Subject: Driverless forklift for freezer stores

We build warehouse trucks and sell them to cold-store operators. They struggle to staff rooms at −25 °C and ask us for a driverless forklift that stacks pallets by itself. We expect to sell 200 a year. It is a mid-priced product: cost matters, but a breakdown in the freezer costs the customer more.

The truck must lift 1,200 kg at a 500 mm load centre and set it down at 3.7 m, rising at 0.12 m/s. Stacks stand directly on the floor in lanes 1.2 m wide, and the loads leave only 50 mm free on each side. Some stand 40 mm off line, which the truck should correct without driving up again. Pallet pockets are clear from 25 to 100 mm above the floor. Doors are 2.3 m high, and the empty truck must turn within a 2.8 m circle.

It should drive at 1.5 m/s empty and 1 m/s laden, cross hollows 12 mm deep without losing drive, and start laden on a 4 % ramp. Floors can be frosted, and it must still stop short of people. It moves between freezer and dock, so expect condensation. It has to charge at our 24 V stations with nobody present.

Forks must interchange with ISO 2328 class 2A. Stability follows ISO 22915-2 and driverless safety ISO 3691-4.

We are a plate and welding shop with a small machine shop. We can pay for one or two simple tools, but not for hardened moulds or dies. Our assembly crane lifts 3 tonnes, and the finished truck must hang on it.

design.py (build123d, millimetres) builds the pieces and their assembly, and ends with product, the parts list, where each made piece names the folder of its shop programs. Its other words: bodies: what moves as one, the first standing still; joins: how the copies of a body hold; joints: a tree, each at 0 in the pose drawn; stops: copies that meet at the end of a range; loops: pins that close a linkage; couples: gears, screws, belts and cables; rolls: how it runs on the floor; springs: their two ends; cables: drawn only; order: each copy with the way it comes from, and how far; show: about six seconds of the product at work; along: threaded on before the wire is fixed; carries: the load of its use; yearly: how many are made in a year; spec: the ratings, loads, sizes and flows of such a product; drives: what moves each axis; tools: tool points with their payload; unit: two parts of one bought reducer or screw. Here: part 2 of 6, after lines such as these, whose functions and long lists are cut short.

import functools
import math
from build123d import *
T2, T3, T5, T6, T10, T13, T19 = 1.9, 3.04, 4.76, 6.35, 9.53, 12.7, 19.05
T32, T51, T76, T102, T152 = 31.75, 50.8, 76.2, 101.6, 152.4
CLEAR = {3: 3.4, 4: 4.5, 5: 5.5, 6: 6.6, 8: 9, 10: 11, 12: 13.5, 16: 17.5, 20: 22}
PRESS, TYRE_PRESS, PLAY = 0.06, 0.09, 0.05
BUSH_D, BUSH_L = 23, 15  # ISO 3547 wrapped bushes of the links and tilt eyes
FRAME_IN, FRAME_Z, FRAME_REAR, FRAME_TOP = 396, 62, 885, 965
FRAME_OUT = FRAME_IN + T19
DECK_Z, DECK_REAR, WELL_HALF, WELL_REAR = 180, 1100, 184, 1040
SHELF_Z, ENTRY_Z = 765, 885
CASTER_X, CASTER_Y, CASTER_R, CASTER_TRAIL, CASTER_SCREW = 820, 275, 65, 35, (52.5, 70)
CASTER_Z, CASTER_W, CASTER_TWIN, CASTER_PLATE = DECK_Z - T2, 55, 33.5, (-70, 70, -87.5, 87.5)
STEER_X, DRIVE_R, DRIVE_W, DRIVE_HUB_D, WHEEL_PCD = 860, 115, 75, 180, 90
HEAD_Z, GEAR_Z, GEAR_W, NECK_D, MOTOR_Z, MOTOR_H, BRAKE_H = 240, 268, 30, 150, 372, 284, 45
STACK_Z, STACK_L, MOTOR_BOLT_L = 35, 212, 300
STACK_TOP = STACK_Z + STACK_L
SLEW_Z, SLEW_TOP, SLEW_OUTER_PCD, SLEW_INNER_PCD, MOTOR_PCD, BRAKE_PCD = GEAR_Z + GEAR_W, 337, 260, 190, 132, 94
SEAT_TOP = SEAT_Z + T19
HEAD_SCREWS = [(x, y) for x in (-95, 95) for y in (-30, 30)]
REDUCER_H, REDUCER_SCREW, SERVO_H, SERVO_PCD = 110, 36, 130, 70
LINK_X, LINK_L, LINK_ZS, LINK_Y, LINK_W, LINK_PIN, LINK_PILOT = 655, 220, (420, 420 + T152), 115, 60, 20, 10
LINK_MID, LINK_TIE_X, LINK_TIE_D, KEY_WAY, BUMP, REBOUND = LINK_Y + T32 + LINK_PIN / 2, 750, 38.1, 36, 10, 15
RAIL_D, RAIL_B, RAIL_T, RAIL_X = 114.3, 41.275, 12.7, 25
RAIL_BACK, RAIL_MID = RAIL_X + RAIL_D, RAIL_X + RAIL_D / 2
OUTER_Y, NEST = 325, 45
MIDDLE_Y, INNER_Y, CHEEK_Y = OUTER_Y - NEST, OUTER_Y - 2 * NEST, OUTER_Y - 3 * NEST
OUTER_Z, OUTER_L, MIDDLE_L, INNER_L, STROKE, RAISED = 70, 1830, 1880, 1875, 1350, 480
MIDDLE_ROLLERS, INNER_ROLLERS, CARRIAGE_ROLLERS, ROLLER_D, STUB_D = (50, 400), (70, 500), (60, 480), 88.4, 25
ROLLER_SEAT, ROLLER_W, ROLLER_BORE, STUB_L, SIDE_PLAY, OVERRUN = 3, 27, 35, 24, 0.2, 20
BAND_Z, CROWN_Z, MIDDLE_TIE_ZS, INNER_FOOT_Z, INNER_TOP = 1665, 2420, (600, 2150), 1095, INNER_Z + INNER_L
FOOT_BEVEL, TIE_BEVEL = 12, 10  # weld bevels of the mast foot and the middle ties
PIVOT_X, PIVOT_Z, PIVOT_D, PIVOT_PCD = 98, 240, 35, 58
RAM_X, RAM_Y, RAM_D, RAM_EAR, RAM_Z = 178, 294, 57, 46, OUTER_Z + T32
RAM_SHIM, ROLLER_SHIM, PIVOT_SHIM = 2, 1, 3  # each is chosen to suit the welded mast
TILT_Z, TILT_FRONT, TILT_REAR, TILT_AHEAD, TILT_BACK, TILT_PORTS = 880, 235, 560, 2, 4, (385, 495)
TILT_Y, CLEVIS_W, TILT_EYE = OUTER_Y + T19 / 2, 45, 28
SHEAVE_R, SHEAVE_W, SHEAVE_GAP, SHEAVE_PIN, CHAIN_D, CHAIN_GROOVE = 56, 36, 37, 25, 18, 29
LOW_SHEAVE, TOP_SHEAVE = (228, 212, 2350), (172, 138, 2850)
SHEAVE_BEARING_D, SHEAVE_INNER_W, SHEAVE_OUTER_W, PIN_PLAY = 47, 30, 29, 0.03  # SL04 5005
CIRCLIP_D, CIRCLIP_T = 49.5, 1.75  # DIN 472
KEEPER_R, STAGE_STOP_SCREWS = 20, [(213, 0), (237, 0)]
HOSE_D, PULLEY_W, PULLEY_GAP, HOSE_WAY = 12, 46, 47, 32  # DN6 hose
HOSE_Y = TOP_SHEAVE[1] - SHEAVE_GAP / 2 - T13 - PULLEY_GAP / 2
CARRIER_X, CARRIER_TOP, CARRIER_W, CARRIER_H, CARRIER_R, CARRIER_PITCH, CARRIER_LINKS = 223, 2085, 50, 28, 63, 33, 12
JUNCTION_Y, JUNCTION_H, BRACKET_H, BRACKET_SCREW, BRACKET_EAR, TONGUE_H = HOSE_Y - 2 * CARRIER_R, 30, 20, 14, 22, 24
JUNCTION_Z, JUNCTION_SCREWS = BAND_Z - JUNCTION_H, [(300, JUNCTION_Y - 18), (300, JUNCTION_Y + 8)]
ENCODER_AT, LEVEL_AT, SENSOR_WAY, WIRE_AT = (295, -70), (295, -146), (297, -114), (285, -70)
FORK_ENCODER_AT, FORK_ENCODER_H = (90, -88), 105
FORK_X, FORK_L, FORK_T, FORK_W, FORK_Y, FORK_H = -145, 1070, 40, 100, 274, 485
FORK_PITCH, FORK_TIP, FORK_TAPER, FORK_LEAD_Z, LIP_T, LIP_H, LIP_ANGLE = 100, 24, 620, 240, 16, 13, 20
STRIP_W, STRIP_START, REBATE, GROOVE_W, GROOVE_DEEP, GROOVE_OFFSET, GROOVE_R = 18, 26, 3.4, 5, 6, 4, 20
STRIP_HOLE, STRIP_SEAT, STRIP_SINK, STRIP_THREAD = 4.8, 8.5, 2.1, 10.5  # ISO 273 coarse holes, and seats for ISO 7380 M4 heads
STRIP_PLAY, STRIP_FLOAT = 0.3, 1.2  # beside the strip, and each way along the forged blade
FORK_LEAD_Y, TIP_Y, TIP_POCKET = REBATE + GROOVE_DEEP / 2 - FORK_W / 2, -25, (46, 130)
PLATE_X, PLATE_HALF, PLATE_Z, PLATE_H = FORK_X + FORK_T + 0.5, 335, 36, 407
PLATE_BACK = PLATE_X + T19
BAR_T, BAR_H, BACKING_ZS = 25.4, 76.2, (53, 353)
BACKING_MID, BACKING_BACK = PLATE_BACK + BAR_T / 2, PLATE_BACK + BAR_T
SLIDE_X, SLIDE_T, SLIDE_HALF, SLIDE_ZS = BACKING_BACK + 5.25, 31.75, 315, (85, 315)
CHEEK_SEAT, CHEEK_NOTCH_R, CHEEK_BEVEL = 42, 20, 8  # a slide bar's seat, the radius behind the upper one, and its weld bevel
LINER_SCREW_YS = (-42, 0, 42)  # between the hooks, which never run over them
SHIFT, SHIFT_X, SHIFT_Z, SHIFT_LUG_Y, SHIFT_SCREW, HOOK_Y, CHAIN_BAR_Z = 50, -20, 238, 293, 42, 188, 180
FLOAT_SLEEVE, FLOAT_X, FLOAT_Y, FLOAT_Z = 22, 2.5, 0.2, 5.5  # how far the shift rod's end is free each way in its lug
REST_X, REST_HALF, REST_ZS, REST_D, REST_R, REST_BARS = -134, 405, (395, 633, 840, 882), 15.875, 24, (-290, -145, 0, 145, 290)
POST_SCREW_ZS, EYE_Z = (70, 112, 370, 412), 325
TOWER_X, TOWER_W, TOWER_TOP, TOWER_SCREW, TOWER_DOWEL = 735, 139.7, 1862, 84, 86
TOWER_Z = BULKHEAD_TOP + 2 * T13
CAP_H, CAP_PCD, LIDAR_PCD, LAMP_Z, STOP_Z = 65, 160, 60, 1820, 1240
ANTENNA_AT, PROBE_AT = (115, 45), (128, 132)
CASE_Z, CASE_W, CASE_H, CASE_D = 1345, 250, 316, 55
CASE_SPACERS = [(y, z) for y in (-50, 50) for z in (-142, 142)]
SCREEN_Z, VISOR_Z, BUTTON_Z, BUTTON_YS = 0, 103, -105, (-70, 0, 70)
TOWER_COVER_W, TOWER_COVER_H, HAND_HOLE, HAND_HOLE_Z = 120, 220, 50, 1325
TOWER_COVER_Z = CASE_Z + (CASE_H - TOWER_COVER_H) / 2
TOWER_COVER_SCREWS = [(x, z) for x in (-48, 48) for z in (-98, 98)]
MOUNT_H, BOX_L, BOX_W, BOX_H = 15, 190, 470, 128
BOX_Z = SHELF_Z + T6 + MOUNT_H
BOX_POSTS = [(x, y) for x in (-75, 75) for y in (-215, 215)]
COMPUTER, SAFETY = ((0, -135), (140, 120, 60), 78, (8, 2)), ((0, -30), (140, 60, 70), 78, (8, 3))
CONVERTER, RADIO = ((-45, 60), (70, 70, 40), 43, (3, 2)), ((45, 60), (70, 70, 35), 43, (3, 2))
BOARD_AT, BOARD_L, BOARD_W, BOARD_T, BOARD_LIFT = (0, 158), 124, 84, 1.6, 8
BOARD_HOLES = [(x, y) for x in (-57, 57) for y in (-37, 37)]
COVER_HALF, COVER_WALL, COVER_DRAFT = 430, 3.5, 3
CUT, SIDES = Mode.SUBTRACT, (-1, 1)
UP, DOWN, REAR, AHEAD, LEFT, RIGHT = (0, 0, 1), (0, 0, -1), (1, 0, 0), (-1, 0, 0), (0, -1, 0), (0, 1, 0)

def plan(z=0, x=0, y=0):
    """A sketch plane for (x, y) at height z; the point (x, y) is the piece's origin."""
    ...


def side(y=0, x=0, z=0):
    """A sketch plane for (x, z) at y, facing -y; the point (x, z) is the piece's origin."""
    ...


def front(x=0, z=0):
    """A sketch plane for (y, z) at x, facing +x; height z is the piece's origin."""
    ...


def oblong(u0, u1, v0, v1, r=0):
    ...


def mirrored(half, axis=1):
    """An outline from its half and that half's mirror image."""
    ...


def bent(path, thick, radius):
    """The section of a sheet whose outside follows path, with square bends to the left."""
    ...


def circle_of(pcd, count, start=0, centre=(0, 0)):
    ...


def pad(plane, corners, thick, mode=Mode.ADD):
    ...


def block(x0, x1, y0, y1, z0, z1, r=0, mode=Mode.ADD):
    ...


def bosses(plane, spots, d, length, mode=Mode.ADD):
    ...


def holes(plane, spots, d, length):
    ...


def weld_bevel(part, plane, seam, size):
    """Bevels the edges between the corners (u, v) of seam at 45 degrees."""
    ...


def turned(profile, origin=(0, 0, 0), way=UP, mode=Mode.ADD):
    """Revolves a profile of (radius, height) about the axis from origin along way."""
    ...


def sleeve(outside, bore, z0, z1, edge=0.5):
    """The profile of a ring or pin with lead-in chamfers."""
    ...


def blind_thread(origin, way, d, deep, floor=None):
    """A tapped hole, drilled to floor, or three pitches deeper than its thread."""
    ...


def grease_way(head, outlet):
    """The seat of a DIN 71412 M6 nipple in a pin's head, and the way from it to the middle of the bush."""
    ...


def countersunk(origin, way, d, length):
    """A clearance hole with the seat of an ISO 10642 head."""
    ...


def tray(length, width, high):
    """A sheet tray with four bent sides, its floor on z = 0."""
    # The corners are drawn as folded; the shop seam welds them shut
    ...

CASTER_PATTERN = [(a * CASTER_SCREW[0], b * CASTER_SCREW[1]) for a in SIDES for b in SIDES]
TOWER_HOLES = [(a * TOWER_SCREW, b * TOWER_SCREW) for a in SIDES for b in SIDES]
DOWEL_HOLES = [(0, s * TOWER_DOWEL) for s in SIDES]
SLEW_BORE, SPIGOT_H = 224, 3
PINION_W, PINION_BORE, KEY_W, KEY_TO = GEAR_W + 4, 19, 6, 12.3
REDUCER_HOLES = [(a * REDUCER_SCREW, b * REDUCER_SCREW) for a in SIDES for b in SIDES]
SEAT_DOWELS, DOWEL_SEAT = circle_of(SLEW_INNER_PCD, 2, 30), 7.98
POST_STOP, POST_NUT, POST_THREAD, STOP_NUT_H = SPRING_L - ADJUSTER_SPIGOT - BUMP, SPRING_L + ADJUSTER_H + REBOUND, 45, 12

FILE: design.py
def make_link():
    with BuildPart() as part:
        with BuildSketch(side(T19 / 2)):
            SlotCenterPoint((LINK_L / 2, 0), (0, 0), LINK_W)
            with Locations((0, 0), (LINK_L, 0)):
                Circle(BUSH_D / 2, mode=CUT)
        extrude(amount=T19)
    return part.part


def make_link_tie():
    """Makes one stiff frame of a left and a right link, so that the seat cannot sway sideways."""
    with BuildPart() as part:
        Cylinder(LINK_TIE_D / 2, 2 * LINK_MID - T19)
    return part.part


def make_link_bush():
    with BuildPart() as part:
        turned(sleeve(BUSH_D + PRESS, LINK_PIN, -BUSH_L / 2, BUSH_L / 2))
    return part.part


# ---------------------------------------------------------------- mast

def channel(length):
    """A rolled channel standing on z = 0, its back on y = 0 and its flanges toward +y."""
    d = RAIL_D / 2
    pad(plan(), mirrored([(d, 0), (d, RAIL_B), (d - RAIL_T, RAIL_B), (d - RAIL_T, RAIL_T)], 0), length)


def make_outer_rail():
    with BuildPart() as part:
        channel(OUTER_L)
    return part.part


def stage_rail(length, rollers):
    with BuildPart() as part:
        channel(length)
        holes(side(RAIL_T), [(0, z) for z in rollers], STUB_D, RAIL_T)
    return part.part


def make_middle_rail():
    return stage_rail(MIDDLE_L, MIDDLE_ROLLERS)


def make_inner_rail():
    return stage_rail(INNER_L, INNER_ROLLERS)


def make_roller_stub():
    r, seat = (STUB_D - 0.1) / 2, (ROLLER_BORE + 0.01) / 2
    with BuildPart() as part:
        turned([(0, -10), (r - 3, -10), (r, -7), (r, 0), (24, 0), (24, ROLLER_SEAT), (seat, ROLLER_SEAT), (seat, STUB_L - 1), (seat - 1, STUB_L), (0, STUB_L)])
    return part.part


def make_thrust_plug():
    """Stands in a roller's bore and guides sideways on the next web; the shim under it sets the play."""
    with BuildPart() as part:
        turned(sleeve(ROLLER_BORE + PRESS, 0, 0, NEST - RAIL_T - SIDE_PLAY - STUB_L - ROLLER_SHIM))
    return part.part


FORK_ENCODER_HOLES = [(FORK_ENCODER_AT[0] + s * 55, FORK_ENCODER_AT[1]) for s in SIDES]


TIE_HOLES = [(260, s * 285) for s in SIDES]  # the wrap-round ties are screwed down by these while their edges are broken
FOOT_FACE, FOOT_SEAMS = plan(T32, RAM_X), [[(35, s * OUTER_Y), (RAIL_BACK, s * OUTER_Y), (RAIL_BACK, s * 255)] for s in SIDES]


def mast_foot_blank():
    face, tongue = plan(0, RAM_X), FORK_ENCODER_AT[1]
    pad(face, mirrored([(300, 290, 20), (245, 365, 20), (35, 365, 10), *FOOT_SEAMS[1], (225, 255, 15)]), T32)
    pad(face, oblong(24, 260, tongue - 25, tongue + 25, 10), T32)  # the tongue for the fork encoder
    holes(face, [(RAM_X, s * RAM_Y) for s in SIDES], CLEAR[12], T32)
    holes(face, TIE_HOLES, CLEAR[6], T32)
    for x, y in FORK_ENCODER_HOLES:
        blind_thread((x - RAM_X, y, T32), DOWN, 5, 12)


def make_mast_foot():
    """The rams stand on it. It lies flush with the rails' ends, and is welded to them from above, in a bevel."""
    with BuildPart() as part:
        mast_foot_blank()
        for seam in FOOT_SEAMS:
            weld_bevel(part, FOOT_FACE, seam, FOOT_BEVEL)
    return part.part


ENCODER_HOLES = [(ENCODER_AT[0] + s * 33, ENCODER_AT[1]) for s in SIDES]
LEVEL_HOLES = [(LEVEL_AT[0] + s * 25, LEVEL_AT[1]) for s in SIDES]


def make_mast_band():
    """The outer mast's wrap-round tie: it steadies the rams and anchors the stage chains."""
    face = plan(0, RAM_X)
    with BuildPart() as part:
        pad(face, mirrored([(342, 190, 40), (240, 365, 30), (35, 365, 10), (35, OUTER_Y), (RAM_X + 31, OUTER_Y, 30), (RAM_X + 31, 273, 5), (256, 273, 8)]), T51)
        holes(face, [(LOW_SHEAVE[0] + SHEAVE_R, s * LOW_SHEAVE[1]) for s in SIDES], CLEAR[16], T51)
        holes(face, [SENSOR_WAY], 25, T51)
        holes(face, TIE_HOLES, CLEAR[6], T51)
        for x, y in JUNCTION_SCREWS:
            blind_thread((x - RAM_X, y, 0), UP, 8, 18)
        for s in SIDES:
            blind_thread((RAM_EAR, s * RAM_Y, T51), DOWN, 10, 20)
        for x, y in ENCODER_HOLES + LEVEL_HOLES:
            blind_thread((x - RAM_X, y, T51), DOWN, 5, 12)
    return part.part


def make_band_gusset():
    with BuildPart() as part:
        pad(side(T13 / 2, RAIL_BACK), [(60, 0), (235, 0), (235, 12), (RAIL_BACK, 110), (60, 110)], T13)
    return part.part


def make_tilt_lug():
    face = side(T19 / 2, TILT_FRONT)
    with BuildPart() as part:
        pad(face, mirrored([(45, 55, 10), (TILT_FRONT + TILT_EYE, TILT_EYE, 22)]), T19)
        holes(face, [(TILT_FRONT, 0)], BUSH_D, T19)
    return part.part


# The mast swings in GE35 spherical plain bearings, which need not stand in line
PIVOT_BUSH_D, PIVOT_BUSH_L, PIVOT_RING_L, PIVOT_FACE = 55, 25, 20, FRAME_IN - PIVOT_SHIM - 0.2
PIVOT_BOSS_L = PIVOT_FACE - (PIVOT_BUSH_L - PIVOT_RING_L) / 2 - OUTER_Y


def make_pivot_boss():
    seat, step = (PIVOT_BUSH_D - 0.02) / 2, PIVOT_BOSS_L - PIVOT_RING_L
    with BuildPart() as part:
        turned([(23, 0), (35, 0), (36, 1), (36, PIVOT_BOSS_L - 1), (35, PIVOT_BOSS_L), (seat + 0.5, PIVOT_BOSS_L), (seat, PIVOT_BOSS_L - 0.5), (seat, step), (23, step)])
    return part.part


def make_pivot_bush():
    with BuildPart() as part:
        turned(sleeve(PIVOT_BUSH_D, PIVOT_D, (PIVOT_BUSH_L - PIVOT_RING_L) / 2, (PIVOT_BUSH_L + PIVOT_RING_L) / 2))
        turned(sleeve(41, PIVOT_D, 0, PIVOT_BUSH_L))
    return part.part


PIVOT_HEAD, PIVOT_L, PIVOT_GREASE = 8, FRAME_OUT - PIVOT_FACE + PIVOT_BUSH_L + 4, PIVOT_FACE - FRAME_OUT - PIVOT_BUSH_L / 2


def pivot_profile():
    r = (PIVOT_D - PLAY) / 2
    return [(0, -PIVOT_L), (r - 1, -PIVOT_L), (r, 2 - PIVOT_L), (r, 0), (37.5, 0), (37.5, PIVOT_HEAD - 1), (36.5, PIVOT_HEAD), (0, PIVOT_HEAD)]


def make_pivot_pin():
    with BuildPart() as part:
        turned(pivot_profile())
        holes(plan(), circle_of(PIVOT_PCD, 3), CLEAR[8], PIVOT_HEAD)
        grease_way(PIVOT_HEAD, PIVOT_GREASE)
    return part.part


def make_middle_tie():
    """The upper one anchors the carriage's chains. Its legs are butt welded to the rails, in a bevel on each side."""
    face, outside, inside = plan(0, LOW_SHEAVE[0]), 262, 239
    end = [(RAIL_BACK + TIE_BEVEL, outside), (RAIL_BACK, outside - TIE_BEVEL), (RAIL_BACK, inside + TIE_BEVEL), (RAIL_BACK + TIE_BEVEL, inside)]
    with BuildPart() as part:
        pad(face, mirrored([(250, outside, 15), *end, (200, inside, 6), (200, 170, 20), (192, 150, 20)]), T51)
        holes(face, [(TOP_SHEAVE[0] + SHEAVE_R, s * TOP_SHEAVE[1]) for s in SIDES], CLEAR[16], T51)
        holes(face, [(CARRIER_X, HOSE_Y)], HOSE_WAY, T51)
        holes(face, STAGE_STOP_SCREWS, CLEAR[10], T51)
    return part.part


TROUGH_Z, TONGUE_SCREWS = MIDDLE_TIE_ZS[0] + T51, [(s * BRACKET_SCREW, CARRIER_TOP + TONGUE_H / 2) for s in SIDES]


def make_carrier_trough():
    """Stands between the middle ties; the rising strand of the energy chain lies in it down to the loop, at every height of lift."""
    half, back = CARRIER_W / 2 + 1 + T2, CARRIER_H / 2 + T2
    with BuildPart() as part:
        pad(plan(), bent([(half, back - 38), (half, back), (-half, back), (-half, back - 38)], T2, T2), MIDDLE_TIE_ZS[1] - TROUGH_Z)
        holes(side(back, 0, TROUGH_Z), TONGUE_SCREWS, CLEAR[5], T2)
    return part.part


def make_stage_stop():
    """Hangs under the upper middle tie; the inner foot meets it just beyond full lift."""
    drop = MIDDLE_TIE_ZS[1] - (INNER_FOOT_Z + T76 + STROKE - RAISED + OVERRUN)
    with BuildPart() as part:
        pad(side(T19 / 2, LOW_SHEAVE[0]), [(200, 0), (145, 25 - drop, 5), (145, -drop), (185, -drop, 10), (250, -35, 10), (250, 0)], T19)
        for x, y in STAGE_STOP_SCREWS:
            blind_thread((x - LOW_SHEAVE[0], y, 0), DOWN, 10, 22)
    return part.part


CROWN_FRONT, CROWN_HOLES = 243, [(165, s * 190) for s in SIDES]


def make_middle_crown():
    """The middle stage's wrap-round top tie, which the rams push."""
    face = plan(0, RAM_X)
    with BuildPart() as part:
        pad(face, mirrored([(300, 300, 20), (262, 335, 20), (35, 335, 10), (35, MIDDLE_Y), (RAIL_BACK, MIDDLE_Y), (RAIL_BACK, 246), (CROWN_FRONT, 254, 8)]), T51)
        holes(face, [(RAM_X, s * RAM_Y) for s in SIDES], CLEAR[12], T51)
        holes(face, TIE_HOLES, CLEAR[6], T51)
        blind_thread((WIRE_AT[0] - RAM_X, WIRE_AT[1], 0), UP, 5, 12)
    return part.part


def pin_holes():
    holes(side(T13 / 2), [(0, 0)], SHEAVE_PIN, T13)
    holes(side(T13 / 2), [(0, KEEPER_R)], 6, T13)


def make_low_hanger():
    """Welded under the crown and up its front; the seams lie behind the pin's line of load."""
    top, nose = CROWN_Z - LOW_SHEAVE[2], CROWN_FRONT - LOW_SHEAVE[0]
    with BuildPart() as part:
        pad(side(T13 / 2), [(-30, -30, 26), (30, -30, 26), (64, 45, 20), (64, top), (nose, top), (nose, top + 44), (-6, top + 44, 5), (-30, 25, 26)], T13)
        pin_holes()
    return part.part


def make_inner_foot():
    face, y = plan(0, RAIL_BACK), LOW_SHEAVE[1]
    with BuildPart() as part:
        pad(face, mirrored([(162, y - 40, 15), (194, y - 21, 8), (194, y + 21, 8), (RAIL_BACK, y + 21)]), T76)
        holes(face, [(LOW_SHEAVE[0] - SHEAVE_R, s * y) for s in SIDES], CLEAR[16], T76)
    return part.part


def make_inner_crown():
    """Lies on the ends of the inner rails and is welded round their section; the carriage's upper rollers meet it just beyond full lift.

    The tongue at each end takes the web's outer fillet, and dips between the middle rail's flanges when the mast is closed.
    """
    land, half = 10, RAIL_D / 2 - RAIL_T - 3
    nose, outside, inside = RAIL_X - land, INNER_Y + land, INNER_Y - RAIL_B - land
    tongue = [(RAIL_MID + half, INNER_Y, 3), (RAIL_MID + half, outside, 3), (RAIL_MID - half, outside, 3), (RAIL_MID - half, INNER_Y, 3)]
    with BuildPart() as part:
        pad(plan(0, RAIL_BACK), mirrored([(232, 145, 25), (180, INNER_Y, 20), *tongue, (nose, INNER_Y, 6), (nose, inside, 6), (100, inside, 20), (130, 150, 20)]), T32)
        holes(plan(0, RAIL_BACK), CROWN_HOLES, CLEAR[6], T32)  # it is screwed down by these while its edges are broken
    return part.part


def make_top_hanger():
    with BuildPart() as part:
        top = INNER_TOP - TOP_SHEAVE[2]
        pad(side(T13 / 2), [(-28, -28, 26), (28, -28, 26), (38, top), (-28, top)], T13)
        pin_holes()
    return part.part


SHEAVE_SEAT = SHEAVE_BEARING_D - 0.02  # N7


def tread(width, groove, root):
    """The outside of a flanged wheel's profile."""
    w, g, rim = width / 2, groove / 2, SHEAVE_R + 3
    return [(rim - 1, -w), (rim, 1 - w), (rim, -g), (root, -g), (root, g), (rim, g), (rim, w - 1), (rim - 1, w)]


def sheave_profile(seat):
    w, ring, b, groove = SHEAVE_W / 2, SHEAVE_OUTER_W / 2, seat / 2, SHEAVE_OUTER_W / 2 + CIRCLIP_T + 0.1
    return [(21, -w), *tread(SHEAVE_W, CHAIN_GROOVE, SHEAVE_R - CHAIN_D / 2), (SHEAVE_SEAT / 2 + 0.4, w), (b, w - 0.4),
            (b, groove), (CIRCLIP_D / 2, groove), (CIRCLIP_D / 2, ring), (b, ring), (b, -ring), (21, -ring)]


def make_sheave():
    """Its sealed roller bearing lies between a shoulder and a circlip."""
    with BuildPart() as part:
        turned(sheave_profile(SHEAVE_SEAT))
    return part.part


def make_hose_pulley():
    w, b = PULLEY_W / 2, (SHEAVE_PIN + 0.2) / 2
    with BuildPart() as part:
        turned([(b + 0.5, -w), *tread(PULLEY_W, PULLEY_W - 6, SHEAVE_R - HOSE_D / 2), (b + 0.5, w), (b, w - 0.5), (b, 0.5 - w)])
    return part.part


PIN_FLANGE, PIN_WASHER = 27, 6
PIN_GRIP, LONG_GRIP, PIN_HEAD, PIN_THREAD = SHEAVE_GAP + 2 * T13, SHEAVE_GAP + PULLEY_GAP + 3 * T13, 5, 28


def pin_profile(grip):
    r = (SHEAVE_PIN - PIN_PLAY) / 2
    return [(0, -grip - PIN_THREAD), (6.5, -grip - PIN_THREAD), (8, 1.5 - grip - PIN_THREAD), (8, -4 - grip), (6.5, -4 - grip), (6.5, 0.2 - grip),
            (r - 1, 0.2 - grip), (r, 1.2 - grip), (r, 0), (PIN_FLANGE, 0), (PIN_FLANGE, PIN_HEAD - 1), (PIN_FLANGE - 1, PIN_HEAD), (0, PIN_HEAD)]


def sheave_pin(grip):
    """A keeper screw through its flange stops it turning."""
    with BuildPart() as part:
        turned(pin_profile(grip))
        holes(plan(), [(KEEPER_R, 0)], CLEAR[6], PIN_HEAD)
    return part.part


def make_sheave_pin():
    return sheave_pin(PIN_GRIP)


def make_long_sheave_pin():
    return sheave_pin(LONG_GRIP)


# ---------------------------------------------------------------- carriage, forks and backrest

CHEEK_FACES, SLIDE_BACK, CHEEK_NOSE = [side(-s * T19 / 2, RAIL_MID, CARRIAGE_ROLLERS[0]) for s in SIDES], SLIDE_X + SLIDE_T, SLIDE_X + 2
CHEEK_SEAM = [(SLIDE_BACK, SLIDE_ZS[1] + CHEEK_SEAT), (SLIDE_BACK, SLIDE_ZS[1]), (CHEEK_NOSE, SLIDE_ZS[1])]


def carriage_cheek_blank():
    face, foot, low, top = CHEEK_FACES[0], CARRIAGE_ROLLERS[0] - 35, SLIDE_ZS[0] + BAR_H, CARRIAGE_ROLLERS[1] + 45
    pad(face, [(10, foot, 15), (135, foot, 20), (135, top, 30), (30, top, 30), (10, SLIDE_ZS[1] + CHEEK_SEAT, CHEEK_NOTCH_R), *CHEEK_SEAM,
               (CHEEK_NOSE, low), (SLIDE_BACK, low), (SLIDE_BACK, low - CHEEK_SEAT), (10, low - CHEEK_SEAT, 5)], T19)
    holes(face, [(RAIL_MID, z) for z in CARRIAGE_ROLLERS], STUB_D, T19)
    holes(face, [(SHIFT_X, SHIFT_Z)], 36.4, T19)
    holes(face, [(SHIFT_X, SHIFT_Z + s * SHIFT_SCREW) for s in SIDES], 10, T19)


def make_carriage_cheek():
    """The load hangs on the upper slide bar, which is butt welded to it in a bevel on each face."""
    with BuildPart() as part:
        carriage_cheek_blank()
        for face in CHEEK_FACES:
            weld_bevel(part, face, CHEEK_SEAM, CHEEK_BEVEL)
    return part.part


def make_slide_bar():
    with BuildPart() as part:
        block(-SLIDE_T / 2, SLIDE_T / 2, -SLIDE_HALF, SLIDE_HALF, -BAR_H, 0)
        for y in LINER_SCREW_YS:
            blind_thread((0, y, 0), DOWN, 5, 14)
    return part.part


LINER_T, LINER_H = 4.7625, 31.75


def make_slide_liner():
    inside, outside = SLIDE_T / 2, SLIDE_T / 2 + LINER_T
    with BuildPart() as part:
        pad(side(SLIDE_HALF), mirrored([(outside, LINER_T), (outside, LINER_T - LINER_H), (inside, LINER_T - LINER_H), (inside, 0)], 0), 2 * SLIDE_HALF)
        for y in LINER_SCREW_YS:
            countersunk((0, y, LINER_T), DOWN, 5, LINER_T)
    return part.part


def make_chain_bar():
    face = plan(0, RAIL_MID)
    with BuildPart() as part:
        pad(face, oblong(45, 136, T19 - CHEEK_Y, CHEEK_Y - T19), T19)
        holes(face, [(TOP_SHEAVE[0] - SHEAVE_R, s * TOP_SHEAVE[1]) for s in SIDES], CLEAR[16], T19)
        holes(face, [FORK_ENCODER_AT], 5, T19)
    return part.part


LIP_SLOPE = math.tan(math.radians(LIP_ANGLE))
PLATE_HOLES = [(s * FORK_Y, 160) for s in SIDES]  # behind the forks: the plate is screwed down by these while its edges are broken


def fork_plate_blank():
    """The fork plate face down: x runs across it and y upward."""
    face = plan(0, 0, PLATE_Z)
    pad(face, oblong(-PLATE_HALF, PLATE_HALF, PLATE_Z, PLATE_Z + PLATE_H), T19)
    pad(face, oblong(-110, 110, 135, 340, 20), T19, CUT)
    holes(face, PLATE_HOLES, CLEAR[6], T19)
    for s in SIDES:
        low, high = sorted(s * y + FORK_LEAD_Y for y in (FORK_Y, FORK_Y - FORK_PITCH))
        pad(face, oblong(low - 4, high + 4, FORK_LEAD_Z - 10, FORK_LEAD_Z + 10, 6), T19, CUT)  # for the fork's lead
        for y in (s * FORK_Y, s * (FORK_Y - FORK_PITCH)):
            pad(face, oblong(y - 4.5, y + 4.5, PLATE_Z + PLATE_H - 10, PLATE_Z + PLATE_H + 10, 2), T19, CUT)


def make_fork_plate():
    """ISO 2328 class 2: 407 high, with 16 mm lips bevelled at 20 degrees, and notches for the fork latches."""
    with BuildPart() as part:
        fork_plate_blank()
        for edge, s in ((0, 1), (PLATE_H, -1)):
            pad(front(-PLATE_HALF), [(edge, LIP_T), (edge + s * (T19 - LIP_T) / LIP_SLOPE, T19), (edge, T19)], 2 * PLATE_HALF, CUT)
    return part.part


CAMERA_SCREW, SPLITTER_Y, SPLITTER_SCREW = 55, -116, 42


def make_backing_bar():
    with BuildPart() as part:
        block(-BAR_T / 2, BAR_T / 2, -PLATE_HALF, PLATE_HALF, 0, BAR_H)
        for s in SIDES:
            for z in POST_SCREW_ZS[:2]:
                blind_thread((0, s * PLATE_HALF, z - BACKING_ZS[0]), (0, -s, 0), 10, 22)
            for y in (s * CAMERA_SCREW, SPLITTER_Y + s * SPLITTER_SCREW):
                blind_thread((0, y, BAR_H), DOWN, 5, 12)
    return part.part


HOOK_REACH, HOOK_LIP, HOOK_BACK, HOOK_BEVEL = SLIDE_X + SLIDE_T + LINER_T + 0.5 - BACKING_BACK, 26, 27, 8


def make_shift_hook():
    """Butt welded to the backing bar, in a bevel above and below; its origin is where the liner's face meets the bar."""
    with BuildPart() as part:
        pad(side(T152 / 2), [(0, HOOK_BEVEL), (HOOK_BEVEL, 0), (HOOK_REACH, 0), (HOOK_REACH, -HOOK_LIP), (HOOK_REACH + 22, -HOOK_LIP, 5), (HOOK_REACH + 22, HOOK_BACK, 15),
                             (HOOK_BEVEL, HOOK_BACK), (0, HOOK_BACK - HOOK_BEVEL)], T152)
    return part.part


def make_shift_lug():
    """The rod pushes it by a washer on each side; the sleeve between them is free in its slot, so the frame's weight never rests on the rod."""
    face, r = side(T19 / 2, SHIFT_X), FLOAT_SLEEVE / 2
    with BuildPart() as part:
        pad(face, [(PLATE_BACK, -75), (SHIFT_X + 30, -32, 15), (SHIFT_X + 30, 32, 15), (PLATE_BACK, 75)], T19)
        pad(side(T19 / 2), oblong(-r - FLOAT_X, r + FLOAT_X, -r - FLOAT_Z, r + FLOAT_Z, r + 2), T19, CUT)
    return part.part


FORK_HOOK_H, LATCH_X, TIP_SENSOR_L, TIP_SEAT = 38, FORK_T + 0.5 + LIP_T / 2, 40, 6
TIP_SCREW, TIP_SCREW_L = (16 - FORK_L, -FORK_TIP / 2), 16


def in_blade(behind, inward=0):
    """The point (x, z) so far behind a fork's tip, and so far above its neutral axis."""
    return behind - FORK_L, inward - (FORK_TIP + (FORK_T - FORK_TIP) * min(behind / FORK_TAPER, 1)) / 2

def fork_line(behind, inward, end_radius=0):
    """The corners of a line beside the neutral axis, from behind the tip round the heel."""
    return [(*in_blade(behind, inward), end_radius), in_blade(FORK_TAPER, inward), (FORK_T / 2 - inward, inward - FORK_T / 2, GROOVE_R + GROOVE_OFFSET - inward)]


def strip_outline(more=0, longer=0):
    half = STRIP_W / 2 + more
    outer, inner = ([*fork_line(STRIP_START - more - longer, s * half, 4), (FORK_T / 2 - s * half, FORK_LEAD_Z + 10 + more, 4)] for s in SIDES)
    return outer + inner[::-1]


def groove_outline():
    outer, inner = ([*fork_line(TIP_POCKET[1] - 15, GROOVE_OFFSET + w), (FORK_T / 2 - GROOVE_OFFSET - w, FORK_LEAD_Z + w, GROOVE_R + w), (FORK_T, FORK_LEAD_Z + w)] for w in (-GROOVE_W / 2, GROOVE_W / 2))
    return outer + inner[::-1]


STRIP_SCREWS = [*(in_blade(behind, -3) for behind in (36, 300, FORK_TAPER, 940)), *((FORK_T / 2 + 3, z) for z in (100, 205))]  # none near the heel
STRIP_SLOTS, STRIP_ROUNDS = STRIP_SCREWS[:3], STRIP_SCREWS[3:]


def make_fork():
    """A forged sensor fork to ISO 2328 class 2A, with its heel at the origin.

    Its maker mills the left flank along the neutral axis: a pocket for the tip sensor's plug, an open groove for the lead, and a rebate for the strip that covers both.
    """
    root, lip, flank = FORK_T + LIP_T + 1, FORK_T + LIP_T + 1 + LIP_H * LIP_SLOPE, -FORK_W / 2
    with BuildPart() as part:
        pad(side(FORK_W / 2), [(-FORK_L, 0, 3), (-FORK_L, -FORK_TIP, 3), (FORK_TAPER - FORK_L, -FORK_T, 2000), (FORK_T, -FORK_T, 36), (FORK_T, FORK_H), (0, FORK_H, 10), (0, 0, 25)], FORK_W)
        for z, s in ((PLATE_Z + PLATE_H, 1), (PLATE_Z - 0.5, -1)):
            pad(side(FORK_W / 2), [(FORK_T, z), (root, z), (lip, z - s * LIP_H), (FORK_T + FORK_HOOK_H, z - s * LIP_H), (FORK_T + FORK_HOOK_H, z + s * FORK_HOOK_H, 5), (FORK_T, z + s * FORK_HOOK_H)], FORK_W)
        holes(plan(PLATE_Z + PLATE_H), [(LATCH_X, 0)], 12, FORK_HOOK_H)
        holes(front(-FORK_L), [(TIP_Y, -FORK_TIP / 2)], 16, TIP_SEAT)
        holes(front(TIP_SEAT - FORK_L), [(TIP_Y, -FORK_TIP / 2)], 12.1, 2 * TIP_SENSOR_L)
        holes(side(TIP_Y), [TIP_SCREW], 5, TIP_Y - flank)
        pad(side(flank + REBATE), strip_outline(STRIP_PLAY, STRIP_FLOAT), REBATE, CUT)
        pad(side(flank + REBATE + GROOVE_DEEP), groove_outline(), REBATE + GROOVE_DEEP, CUT)
        pad(side(TIP_Y + 8), [(*in_blade(TIP_POCKET[k], s * 7), 6) for k, s in ((0, -1), (1, -1), (1, 1), (0, 1))], TIP_Y + 8 - flank, CUT)
        for x, z in STRIP_SCREWS:
            blind_thread((x, flank + REBATE, z), RIGHT, 4, STRIP_THREAD)
    return part.part


def make_fork_strip():
    """Covers the lead's groove, just under the fork's flank. Three round holes at the heel place it; the screws toward the tip stand in slots."""
    with BuildPart() as part:
        pad(side(), strip_outline(), T3)
        for d, deep in ((STRIP_HOLE, T3), (STRIP_SEAT, STRIP_SINK)):
            with BuildSketch(side(deep - T3)):
                with Locations(*STRIP_ROUNDS):
                    Circle(d / 2)
                with Locations(*STRIP_SLOTS):
                    SlotCenterToCenter(2 * STRIP_FLOAT, d)
            extrude(amount=deep, mode=CUT)
    return part.part


def make_backrest_post():
    face, top = side(T13 / 2, BACKING_MID, PLATE_Z), REST_ZS[1] - REST_D / 2
    with BuildPart() as part:
        pad(face, [(PLATE_X, 45, 5), (BACKING_BACK - 2, 45, 5), (BACKING_BACK - 2, 480, 40), (-118, top), (FORK_X + 1, top), (FORK_X + 1, 375, 10), (PLATE_X, 330, 20)], T13)
        holes(face, [(BACKING_MID, z) for z in POST_SCREW_ZS], CLEAR[10], T13)
        holes(face, [(BACKING_MID, EYE_Z)], 12, T13)
    return part.part


HOOP_START, HOOP_H = PLATE_HALF + T13, REST_ZS[3] - REST_ZS[0]


def make_backrest_hoop():
    with BuildPart() as part:
        with BuildLine(Plane.YZ):
            FilletPolyline((HOOP_START, 0), (REST_HALF, 0), (REST_HALF, HOOP_H), (-REST_HALF, HOOP_H), (-REST_HALF, 0), (-HOOP_START, 0), radius=REST_R)
        with BuildSketch(Plane(origin=(0, HOOP_START, 0), z_dir=RIGHT)):
            Circle(REST_D / 2)
        sweep()
    return part.part


REST_RAIL_L, REST_BAR_L, REST_BAR_D, REST_WIRE_D = 2 * REST_HALF - REST_D, REST_ZS[3] - REST_ZS[1] - REST_D, 12.7, 7.938


def make_backrest_rail():
    with BuildPart() as part:
        Cylinder(REST_D / 2, REST_RAIL_L)
    return part.part


def make_backrest_bar():
    with BuildPart() as part:
        Cylinder(REST_BAR_D / 2, REST_BAR_L)
    return part.part


def make_backrest_wire():
    with BuildPart() as part:
        Cylinder(REST_WIRE_D / 2, REST_RAIL_L)
    return part.part


# ---------------------------------------------------------------- tower

def make_tower_flange():
    with BuildPart() as part:
        block(-102, 102, -102, 102, 0, T13, 12)
        holes(plan(), [(0, 0)], 110, T13)
        holes(plan(), TOWER_HOLES, CLEAR[10], T13)
        holes(plan(), DOWEL_HOLES, 8.1, T13)
    return part.part


TOWER_L, TOWER_R, TOWER_WALL = TOWER_TOP - TOWER_Z, 2 * T5, T5
CASE_LEAD_ZS, HEAD_LEAD = (BUTTON_Z, 30), (42, 1826)


def make_tower_tube():
    w, inside = TOWER_W / 2, TOWER_W / 2 - TOWER_WALL
    across, back = side(w, 0, TOWER_Z), front(inside, TOWER_Z)
    with BuildPart() as part:
        block(-w, w, -w, w, 0, TOWER_L, TOWER_R)
        block(-inside, inside, -inside, inside, 0, TOWER_L, TOWER_R - TOWER_WALL, CUT)
        holes(across, [(0, STOP_Z)], 22, TOWER_W)
        holes(across, [(0, LAMP_Z)], 12, TOWER_W)
        holes(across, [(0, HAND_HOLE_Z)], HAND_HOLE, TOWER_W)  # for plugging in the stop buttons
        holes(across, [(x, TOWER_COVER_Z + z) for x, z in TOWER_COVER_SCREWS], 4, TOWER_W)
        holes(back, [(0, LAMP_Z)], 12, TOWER_WALL)
        holes(back, [(y, CASE_Z + z) for y, z in CASE_SPACERS], 5, TOWER_WALL)
        holes(back, [(0, CASE_Z + z) for z in CASE_LEAD_ZS], 25, TOWER_WALL)
        holes(back, [HEAD_LEAD], 18, TOWER_WALL)
    return part.part


def make_tower_cover():
    """On each side of the tower, level with the top of the operator panel."""
    with BuildPart() as part:
        block(-TOWER_COVER_W / 2, TOWER_COVER_W / 2, -TOWER_COVER_H / 2, TOWER_COVER_H / 2, 0, T3, 4)
        holes(plan(), TOWER_COVER_SCREWS, CLEAR[4], T3)
    return part.part


CAP_SCREWS, CAP_LAND = circle_of(CAP_PCD, 4, 45), 42


def make_tower_head():
    with BuildPart() as part:
        block(-92, 145, -148, 148, 0, T5, 20)
        holes(plan(), [(0, 0)], 90, T5)
        holes(plan(), CAP_SCREWS, 5, T5)
        holes(plan(), [ANTENNA_AT, PROBE_AT], 10, T5)
    return part.part


def make_lidar_cap():
    with BuildPart() as part:
        turned([(70, 0), (87, 0), (88, 1), (88, CAP_LAND - 0.5), (87.5, CAP_LAND), (75, CAP_LAND), (54, CAP_H), (15, CAP_H), (15, CAP_H - 8), (46, CAP_H - 8), (70, 34)])
        holes(plan(CAP_H - 8), circle_of(LIDAR_PCD, 3), CLEAR[4], 8)
        holes(plan(), CAP_SCREWS, CLEAR[5], CAP_LAND)
    return part.part


def make_case_back():
    face = front()
    with BuildPart() as part:
        pad(face, oblong(-4 - CASE_W / 2, CASE_W / 2 + 4, -4 - CASE_H / 2, CASE_H / 2 + 4, 4), T2)
        holes(face, CASE_SPACERS, CLEAR[5], T2)
        holes(face, [(0, z) for z in CASE_LEAD_ZS], 28, T2)
    return part.part


GASKET_T = 6  # a tray's rim squeezes it by a third


def rim_gasket(length, width):
    with BuildPart() as part:
        for more, mode in ((4, Mode.ADD), (-8, CUT)):
            block(-length / 2 - more, length / 2 + more, -width / 2 - more, width / 2 + more, 0, GASKET_T, 3, mode)
    return part.part


def make_case_gasket():
    return rim_gasket(CASE_W, CASE_H)


SCREEN_SCREWS, VISOR_SCREWS = [(s * 96, SCREEN_Z) for s in SIDES], [(s * 90, VISOR_Z) for s in SIDES]


def make_panel_case():
    """The operator panel, face down: x runs across it and y upward."""
    with BuildPart() as part:
        tray(CASE_W, CASE_H, CASE_D + T2 - GASKET_T * 2 / 3)
        block(-86, 86, SCREEN_Z - 50, SCREEN_Z + 50, 0, T2, 3, CUT)
        holes(plan(), CASE_SPACERS, CLEAR[5], T2)
        holes(plan(), SCREEN_SCREWS + VISOR_SCREWS, CLEAR[4], T2)
        holes(plan(), [(y, BUTTON_Z) for y in BUTTON_YS], 22.3, T2)  # IEC 60947 button holes
        holes(plan(), [(0, VISOR_Z)], 14, T2)
    return part.part


# ---------------------------------------------------------------- control box

def unit_screws(unit):
    (x, y), (length, width, _), half, _ = unit
    return [(x + s * half, y) if length > width else (x, y + s * half) for s in SIDES]


UNIT_HOLES = [p for unit in (COMPUTER, SAFETY, CONVERTER, RADIO) for p in unit_screws(unit)]
STANDOFF_HOLES = [(BOARD_AT[0] + x, BOARD_AT[1] + y) for x, y in BOARD_HOLES]
ENTRY_HALF = 80


def make_control_box():
    with BuildPart() as part:
        tray(BOX_L, BOX_W, BOX_H)
        holes(plan(), BOX_POSTS, CLEAR[6], T2)
        holes(plan(), UNIT_HOLES, 5.4, T2)
        holes(plan(), STANDOFF_HOLES, 4.2, T2)
        pad(front(-BOX_L / 2, BOX_Z), oblong(-ENTRY_HALF, ENTRY_HALF, ENTRY_Z - 10, ENTRY_Z + 10, 4), BOX_L, CUT)
    return part.part


def make_box_lid():
    with BuildPart() as part:
        tray(BOX_L + 16, BOX_W + 16, 16)
        holes(plan(), BOX_POSTS, CLEAR[6], T2)
    return part.part


def make_lid_gasket():
    return rim_gasket(BOX_L, BOX_W)


def make_valve_board():
    with BuildPart() as part:
        block(-BOARD_L / 2, BOARD_L / 2, -BOARD_W / 2, BOARD_W / 2, 0, BOARD_T)
        holes(plan(), BOARD_HOLES, 3.2, BOARD_T)
    return part.part


# ---------------------------------------------------------------- standard parts

def hexagon(flats, z0, z1, mode=Mode.ADD):
    pad(plan(z0), circle_of(flats / math.cos(math.radians(30)), 6), z1 - z0, mode)


def shank(d, length):
    return [(0, -length), (d / 2 - 0.6, -length), (d / 2, 0.6 - length)]


KEY = {3: 2.5, 4: 3, 5: 4, 6: 5, 8: 6, 10: 8, 12: 10}


@functools.cache
def make_cap_screw(d, length):
    r = {3: 5.5, 4: 7, 5: 8.5, 6: 10, 8: 13, 10: 16, 12: 18}[d] / 2  # ISO 4762
    with BuildPart() as part:
        turned([*shank(d, length), (d / 2, 0), (r, 0), (r, 0.9 * d), (0.9 * r, d), (0, d)])
        hexagon(KEY[d], 0.45 * d, d, CUT)
    return part.part


@functools.cache
def make_button_screw(d, length):
    r, high, key = {4: (3.8, 2.2, 2.5), 5: (4.75, 2.75, 3), 6: (5.25, 3.3, 4)}[d]  # ISO 7380
    with BuildPart() as part:
        turned([*shank(d, length), (d / 2, 0), (r, 0), (r, 0.15 * high), (0.9 * r, 0.4 * high), (0.5 * r, high), (0, high)])
        hexagon(key, 0.4 * high, high, CUT)
    return part.part


@functools.cache
def make_sunk_screw(d, length):
    with BuildPart() as part:  # ISO 10642
        turned([*shank(d, length), (d / 2, -0.62 * d), (1.12 * d, 0), (0, 0)])
        hexagon({5: 3, 12: 8}[d], -0.44 * d, 0, CUT)
    return part.part


def make_set_screw(d, length):
    with BuildPart() as part:  # ISO 4026
        turned([*shank(d, length), (d / 2, 0), (0, 0)])
        hexagon(d / 2, -0.6 * d, 0, CUT)
    return part.part


def make_flange_nut():
    with BuildPart() as part:  # ISO 4161 M12
        turned([(0, 0), (13, 0), (13, 1.8), (8, 4), (0, 4)])
        hexagon(18, 0, STOP_NUT_H)
        holes(plan(), [(0, 0)], 12, STOP_NUT_H)
    return part.part


@functools.cache
def make_nut(d, locking=False):
    flats, high, collar = {12: (18, 10.8, 14.4), 16: (24, 14.8, 19.6), 20: (30, 18, 0), 22: (27, 5, 0)}[d]  # ISO 4032, ISO 7040
    with BuildPart() as part:
        hexagon(flats, 0, high)
        if locking:
            turned([(0, high), (0.47 * flats, high), (0.4 * flats, collar), (0, collar)])
        holes(plan(), [(0, 0)], d, 20)
    return part.part


@functools.cache
def make_washer(bore, outside, thick):
    with BuildPart() as part:
        bosses(plan(), [(0, 0)], outside, thick)
        holes(plan(), [(0, 0)], bore, thick)
    return part.part


ROD_FOOT, TIE_ROD_L, LONG_ROD_L, TOP_ROD_L = DECK_Z - 26, 500, 790, 370


def make_tie_rod(length):
    with BuildPart() as part:
        turned([*shank(20, length), (10, 0), (0, 0)])
    return part.part


def make_dowel():
    with BuildPart() as part:
        turned(sleeve(8, 0, 0, 24, 0.8))
    return part.part


def make_shoulder_screw(length):
    with BuildPart() as part:  # ISO 7379
        r = (LINK_PIN - PLAY) / 2
        turned([*shank(16, length + 22), (8, -length), (r, -length), (r, 0), (15, 0), (15, 13), (14, 14), (0, 14)])
        hexagon(10, 6, 14, CUT)
    return part.part


def make_clinch_nut():
    with BuildPart() as part:
        turned([(2, -0.9), (2.7, -0.9), (2.7, 0), (3.95, 0), (3.95, 2), (2, 2)])
    return part.part


def make_cover_sleeve():
    with BuildPart() as part:
        turned([(3.2, -COVER_WALL), (4, -COVER_WALL), (4, 0), (6.5, 0), (6.5, 1), (3.2, 1)])
    return part.part


def make_hex_spacer(d, flats, length, stud):
    with BuildPart() as part:
        hexagon(flats, 0, length)
        turned([*shank(d, stud), (d / 2, 0), (0, 0)])
        holes(plan(length - 14), [(0, 0)], d, 14)
    return part.part


def make_rubber_mount(high, stud):
    with BuildPart() as part:
        turned([*shank(6, stud), (3, 0), (10, 0), (10, high), (3, high), (3, high - 10), (0, high - 10)])
    return part.part


def make_grease_nipple():
    with BuildPart() as part:  # DIN 71412 A
        turned([*shank(6, 5.5), (3, 0), (3, 3), (2.3, 5), (3.25, 7.5), (2, 10), (0, 10)])
        hexagon(7, 0, 3)
    return part.part


def make_lifting_plug():
    with BuildPart() as part:
        turned([*shank(20, 16), (10, 0), (16, 0), (16, 4), (0, 4)])
        hexagon(10, 1, 4, CUT)
    return part.part


def make_bearing_inner():
    with BuildPart() as part:
        turned(sleeve(54, 40, 0, 18, 1))
    return part.part


def make_bearing_outer():
    with BuildPart() as part:
        turned(sleeve(80, 54.1, 0, 18, 1))
    return part.part


def make_sheave_bearing_inner():
    with BuildPart() as part:
        turned(sleeve(35.5, SHEAVE_PIN, -SHEAVE_INNER_W / 2, SHEAVE_INNER_W / 2))
    return part.part


def make_sheave_bearing_outer():
    with BuildPart() as part:
        turned(sleeve(SHEAVE_BEARING_D, 35.6, -SHEAVE_OUTER_W / 2, SHEAVE_OUTER_W / 2, 0.6))
    return part.part


def make_circlip():
    with BuildPart() as part:
        bosses(plan(), [(0, 0)], CIRCLIP_D, CIRCLIP_T)
        holes(plan(), [(0.8, 0)], 42.3, CIRCLIP_T)
        block(0, CIRCLIP_D, -5, 5, 0, CIRCLIP_T, mode=CUT)
    return part.part


def make_locknut(d):
    face, r, high = {30: (19, 22.5, 7), 40: (25, 29, 9)}[d]  # KM6, KM8
    with BuildPart() as part:
        turned([(d / 2, 0), (face, 0), (r, 2), (r, high), (d / 2, high)])
        with PolarLocations(r, 4):
            Box(5, 6, 20, mode=CUT)
    return part.part


def make_tyre(radius, bore, width):
    # Its steel band is drawn as stretched on the knurled hub; as sold it is 0.4 smaller
    with BuildPart() as part:
        turned([(bore / 2, 0), (radius, 0, 8), (radius, width, 8), (bore / 2, width)])
    return part.part


# ---------------------------------------------------------------- bought mechanism

def make_caster_plate():
    with BuildPart() as part:
        block(*CASTER_PLATE, -8, 0, 12)
        turned([(0, -8), (36, -8), (36, -20), (10, -20), (10, -34.1), (16, -34.1), (16, -40), (0, -40)])
        holes(plan(-8), CASTER_PATTERN, CLEAR[10], 8)
    return part.part


def make_caster_fork():
    """One web, with a wheel on each side of it."""
    axle, web, end = CASTER_R - CASTER_Z, CASTER_TWIN - CASTER_W / 2 - 0.1, CASTER_TWIN + CASTER_W / 2 + 0.1
    with BuildPart() as part:
        block(-40, 40, -36, 36, -44, -20.05, 20)
        pad(side(web), [(-30, -44), (CASTER_TRAIL - 25, axle - 25, 20), (CASTER_TRAIL + 25, axle - 25, 20), (CASTER_TRAIL + 25, axle + 25, 20), (36, -44)], 2 * web)
        turned(mirrored([(0, end + 1), (15, end + 1), (15, end), (12.5, end)]), (CASTER_TRAIL, 0, axle), RIGHT)
        turned([(0, -20), (10.05, -20), (10.05, -34), (16.5, -34), (16.5, -40.5), (0, -40.5)], mode=CUT)
    return part.part


def make_caster_wheel():
    with BuildPart() as part:
        turned(mirrored([(12.53, CASTER_W / 2), (CASTER_R, CASTER_W / 2, 8)]))
    return part.part


LAY_Y, LAY_Z = 70, HEAD_Z + 5


def make_gearbox_housing():
    """Its origin is on the floor, under the steering axis."""
    with BuildPart() as part:
        pad(side(120), [(-85, 30, 84), (85, 30, 84), (85, 170, 60), (55, HEAD_Z + 5), (-55, HEAD_Z + 5), (-85, 170, 60)], 75)
        bosses(side(45), [(0, DRIVE_R)], 120, 14.5)
        bosses(plan(HEAD_Z), [(0, LAY_Y)], 112, GEAR_Z - HEAD_Z)
        turned([(0, HEAD_Z), (112, HEAD_Z), (112, GEAR_Z), (NECK_D / 2 - 0.02, GEAR_Z), (NECK_D / 2 - 0.02, MOTOR_Z), (0, MOTOR_Z)])
        turned([(0, LAY_Z), (19.53, LAY_Z), (19.53, MOTOR_Z - 5), (40, MOTOR_Z - 5), (40, MOTOR_Z), (0, MOTOR_Z)], mode=CUT)
        turned([(0, -70), (15.03, -70), (15.03, 0), (51, 0), (51, 17), (0, 17)], (0, LAY_Y, LAY_Z), mode=CUT)
        turned([(0, 30), (25.03, 30), (25.03, 60), (70.5, 60), (70.5, 80.1), (25.03, 80.1), (25.03, 108), (0, 108)], (0, 0, DRIVE_R), RIGHT, CUT)
        holes(plan(HEAD_Z), HEAD_SCREWS, CLEAR[10], GEAR_Z - HEAD_Z)
        holes(plan(MOTOR_Z - 24), circle_of(MOTOR_PCD, 4, 45), 8, 24)
    return part.part


def make_gearbox_output():
    with BuildPart() as part:
        turned([(0, 0), (24, 0), (24.98, 1), (24.98, 12), (56, 12), (56, 30), (25, 30), (25, 60.05), (70, 60.05), (70, 80.05), (25, 80.05), (25, 107), (0, 107)])
        holes(plan(12), circle_of(WHEEL_PCD, 5), 12, 18)
    return part.part


def make_gearbox_layshaft():
    """The helical wheel above and the bevel pinion below."""
    with BuildPart() as part:
        turned([(0, -59.9), (11, -59.9), (15, -45), (15, 0.05), (50, 0.05), (50, 16.95), (0, 16.95)])
    return part.part


def keyed_shaft(d, key, z0, z1, mode=Mode.ADD):
    bosses(plan(z0), [(0, 0)], d, z1 - z0, mode)
    block(0, d / 2 + 0.42 * key, -key / 2, key / 2, z0, z1, mode=mode)


def make_gearbox_input():
    with BuildPart() as part:
        turned(sleeve(39, 0, LAY_Z + 0.05 - MOTOR_Z, -5))
        keyed_shaft(19, 6, -46, 0, CUT)
    return part.part


TERMINAL_X, TERMINAL_TOP, TERMINAL_PITCH = 94, 236, 24


def make_drive_stator():
    with BuildPart() as part:
        turned([(12.53, -4), (39.98, -4), (39.98, 0), (80, 0), (80, 25), (77, 28), (77, MOTOR_H - 28), (80, MOTOR_H - 25), (80, MOTOR_H), (12.53, MOTOR_H),
                (12.53, STACK_TOP), (50.5, STACK_TOP), (50.5, STACK_Z), (12.53, STACK_Z)])
        block(66, 108, -36, 36, 150, 226, 8)
        bosses(plan(226), [(TERMINAL_X, k * TERMINAL_PITCH) for k in (-1, 0, 1)], 20, TERMINAL_TOP - 226)
        holes(plan(), circle_of(MOTOR_PCD, 4, 45), CLEAR[8], MOTOR_H)
        holes(plan(MOTOR_H - 14), circle_of(BRAKE_PCD, 3, 60), 5, 14)
    return part.part


def make_drive_rotor():
    with BuildPart() as part:
        turned([(0, -5), (12.5, -5), (12.5, STACK_Z + PLAY), (50, STACK_Z + PLAY), (50, STACK_TOP - PLAY), (12.5, STACK_TOP - PLAY), (12.5, MOTOR_H + 4), (10, MOTOR_H + 4), (10, MOTOR_H + BRAKE_H - 2),
                (5, MOTOR_H + BRAKE_H - 2), (5, MOTOR_H + BRAKE_H + 20), (0, MOTOR_H + BRAKE_H + 20)])
        keyed_shaft(19, 6, -45, -5)
        keyed_shaft(20, 6, MOTOR_H + 4, MOTOR_H + 13.5)
    return part.part


DRIVE_ENCODER_SCREWS, BRAKE_PLUG = [(0, s * 27) for s in SIDES], (42, 0)


def make_brake_magnet():
    with BuildPart() as part:
        turned([(40.5, 0), (55, 0), (55, BRAKE_H), (11, BRAKE_H), (11, 14.2), (40.5, 14.2)])
        holes(plan(), circle_of(BRAKE_PCD, 3, 60), CLEAR[5], BRAKE_H)
        holes(plan(BRAKE_H - 10), DRIVE_ENCODER_SCREWS, 4, 10)
        bosses(plan(BRAKE_H), [BRAKE_PLUG], 12, 8)
    return part.part


def make_brake_disc():
    with BuildPart() as part:
        turned([(0, 4), (14, 4), (14, 0.2), (40, 0.2), (40, 14), (0, 14)])
        keyed_shaft(20, 6, 4, 14, CUT)
    return part.part


def make_drive_encoder():
    with BuildPart() as part:
        turned([(5.05, 0), (32, 0), (32, 3), (22, 3), (22, 32), (0, 32), (0, 22), (5.05, 22)])
        bosses(plan(32), [(0, s * 10) for s in SIDES], 12, 8)
        holes(plan(), DRIVE_ENCODER_SCREWS, CLEAR[4], 3)
    return part.part


SLEW_H, SLEW_SEAT = SLEW_TOP - SLEW_Z, 25


def make_slewing_outer():
    with BuildPart() as part:
        turned([(SLEW_BORE / 2, 0), (143, 0), (143, 35), (SLEW_BORE / 2, 35), (SLEW_BORE / 2, 25), (117, 25), (117, 14), (SLEW_BORE / 2, 14)])
        holes(plan(), circle_of(SLEW_OUTER_PCD, 6, 30), CLEAR[8], 35)
        holes(plan(SLEW_SEAT), circle_of(SLEW_OUTER_PCD, 6, 30), 14.5, 10)
    return part.part


def make_slewing_inner():
    with BuildPart() as part:
        turned([(80, 4), (111.97, 4), (111.97, 14.03), (116.97, 14.03), (116.97, 24.97), (111.97, 24.97), (111.97, SLEW_H), (80, SLEW_H)])
        holes(plan(), circle_of(SLEW_INNER_PCD, 6), 8, SLEW_H)
        holes(plan(SLEW_H - 14), SEAT_DOWELS, 8.02, 14)
    return part.part


PINION_Z = GEAR_Z - 2


def make_reducer_housing():
    with BuildPart() as part:
        block(-45, 45, -45, 45, 0, 12, 6)
        turned([(0, -15), (29, -15), (30, -14), (30, 0), (40, 0), (40, REDUCER_H), (0, REDUCER_H)])
        turned([(0, -15), (12.53, -15), (12.53, 10), (30.05, 10), (30.05, 60), (15.03, 60), (15.03, REDUCER_H - 4), (25, REDUCER_H - 4), (25, REDUCER_H), (0, REDUCER_H)], mode=CUT)
        holes(plan(), REDUCER_HOLES, CLEAR[6], 12)
        holes(plan(REDUCER_H - 12), circle_of(SERVO_PCD, 4, 45), 4, 12)
    return part.part


SHAFT_END = PINION_Z + 1 - SEAT_TOP


def make_reducer_output():
    shoulder = PINION_Z + PINION_W - SEAT_TOP
    with BuildPart() as part:
        turned([(0, shoulder), (12.5, shoulder), (12.5, 10.05), (30, 10.05), (30, 59.95), (0, 59.95)])
        keyed_shaft(PINION_BORE - 0.02, KEY_W - 0.02, SHAFT_END, shoulder)
        holes(plan(SHAFT_END), [(0, 0)], 6, 18)
    return part.part


def make_reducer_input():
    with BuildPart() as part:
        turned(sleeve(30, 0, 60.1, REDUCER_H - 4))
        keyed_shaft(14, 5, REDUCER_H - 31, REDUCER_H, CUT)
    return part.part


def make_servo_stator():
    with BuildPart() as part:
        block(-30, 30, -30, 30, 0, 8, 4)
        turned([(0, -3), (24.98, -3), (24.98, 0), (30, 0), (30, SERVO_H), (0, SERVO_H)])
        turned([(0, -3), (7.53, -3), (7.53, 20), (16.5, 20), (16.5, 110), (7.53, 110), (7.53, SERVO_H), (0, SERVO_H)], mode=CUT)
        holes(plan(), circle_of(SERVO_PCD, 4, 45), CLEAR[4], 8)
    return part.part


def make_servo_rotor():
    with BuildPart() as part:
        turned([(0, -4), (7.5, -4), (7.5, 20.05), (16, 20.05), (16, 109.95), (7.5, 109.95), (7.5, SERVO_H - 1), (0, SERVO_H - 1)])
        keyed_shaft(14, 5, -30, -4)
    return part.part


SERVO_PLUGS = [(0, -17), (0, 0), (0, 17)]


def make_servo_encoder():
    with BuildPart() as part:
        turned(sleeve(60, 0, 0, 30, 2))
        bosses(plan(30), SERVO_PLUGS, 14, 8)
    return part.part


def make_roller_inner():
    with BuildPart() as part:
        turned(sleeve(54, ROLLER_BORE, ROLLER_SEAT, ROLLER_SEAT + ROLLER_W))
    return part.part


def make_roller():
    """The thick outer ring of a mast bearing; a worn track takes the next oversize."""
    with BuildPart() as part:
        turned([(27.03, ROLLER_SEAT), (ROLLER_D / 2, ROLLER_SEAT, 1.5), (ROLLER_D / 2, ROLLER_SEAT + ROLLER_W, 1.5), (27.03, ROLLER_SEAT + ROLLER_W)])
    return part.part


RAM_BASE, PISTON_L, RAM_GLAND, RAM_PORT = 40, 200, 50, (42, 22)


def make_ram_barrel():
    top, ear = RAM_BASE + PISTON_L + STROKE + RAM_GLAND, BAND_Z + T51 + RAM_SHIM - RAM_Z
    with BuildPart() as part:
        turned([(6, 0), (RAM_D / 2, 0), (RAM_D / 2, top), (17.53, top), (17.53, top - RAM_GLAND), (22.53, top - RAM_GLAND), (22.53, RAM_BASE), (0, RAM_BASE), (0, 28), (6, 28)])
        block(24, RAM_EAR + 14, -14, 14, ear, ear + 10, 2)
        bosses(front(24), [(0, RAM_PORT[1])], 22, RAM_PORT[0] - 24)
        holes(plan(ear), [(RAM_EAR, 0)], CLEAR[10], 10)
    return part.part


def make_ram_rod():
    foot = RAM_Z + RAM_BASE + RAISED - CROWN_Z
    with BuildPart() as part:
        turned([(0, foot), (22.5, foot), (22.5, foot + PISTON_L), (17.5, foot + PISTON_L), (17.5, 0), (6, 0), (6, -30), (0, -30)])
    return part.part


def tilt_length(angle):
    """From eye to eye of a tilt cylinder, with the mast leaning back by angle."""
    eye = Vector(TILT_FRONT - PIVOT_X, 0, TILT_Z - PIVOT_Z).rotate(Axis.Y, angle) + Vector(PIVOT_X, 0, PIVOT_Z)
    return (eye - Vector(TILT_REAR, 0, TILT_Z)).length


TILT_L, TILT_PORT_DROP, CLEVIS_L = TILT_REAR - TILT_FRONT, 60, 46
TILT_IN, TILT_OUT = TILT_L - tilt_length(TILT_BACK), tilt_length(-TILT_AHEAD) - TILT_L
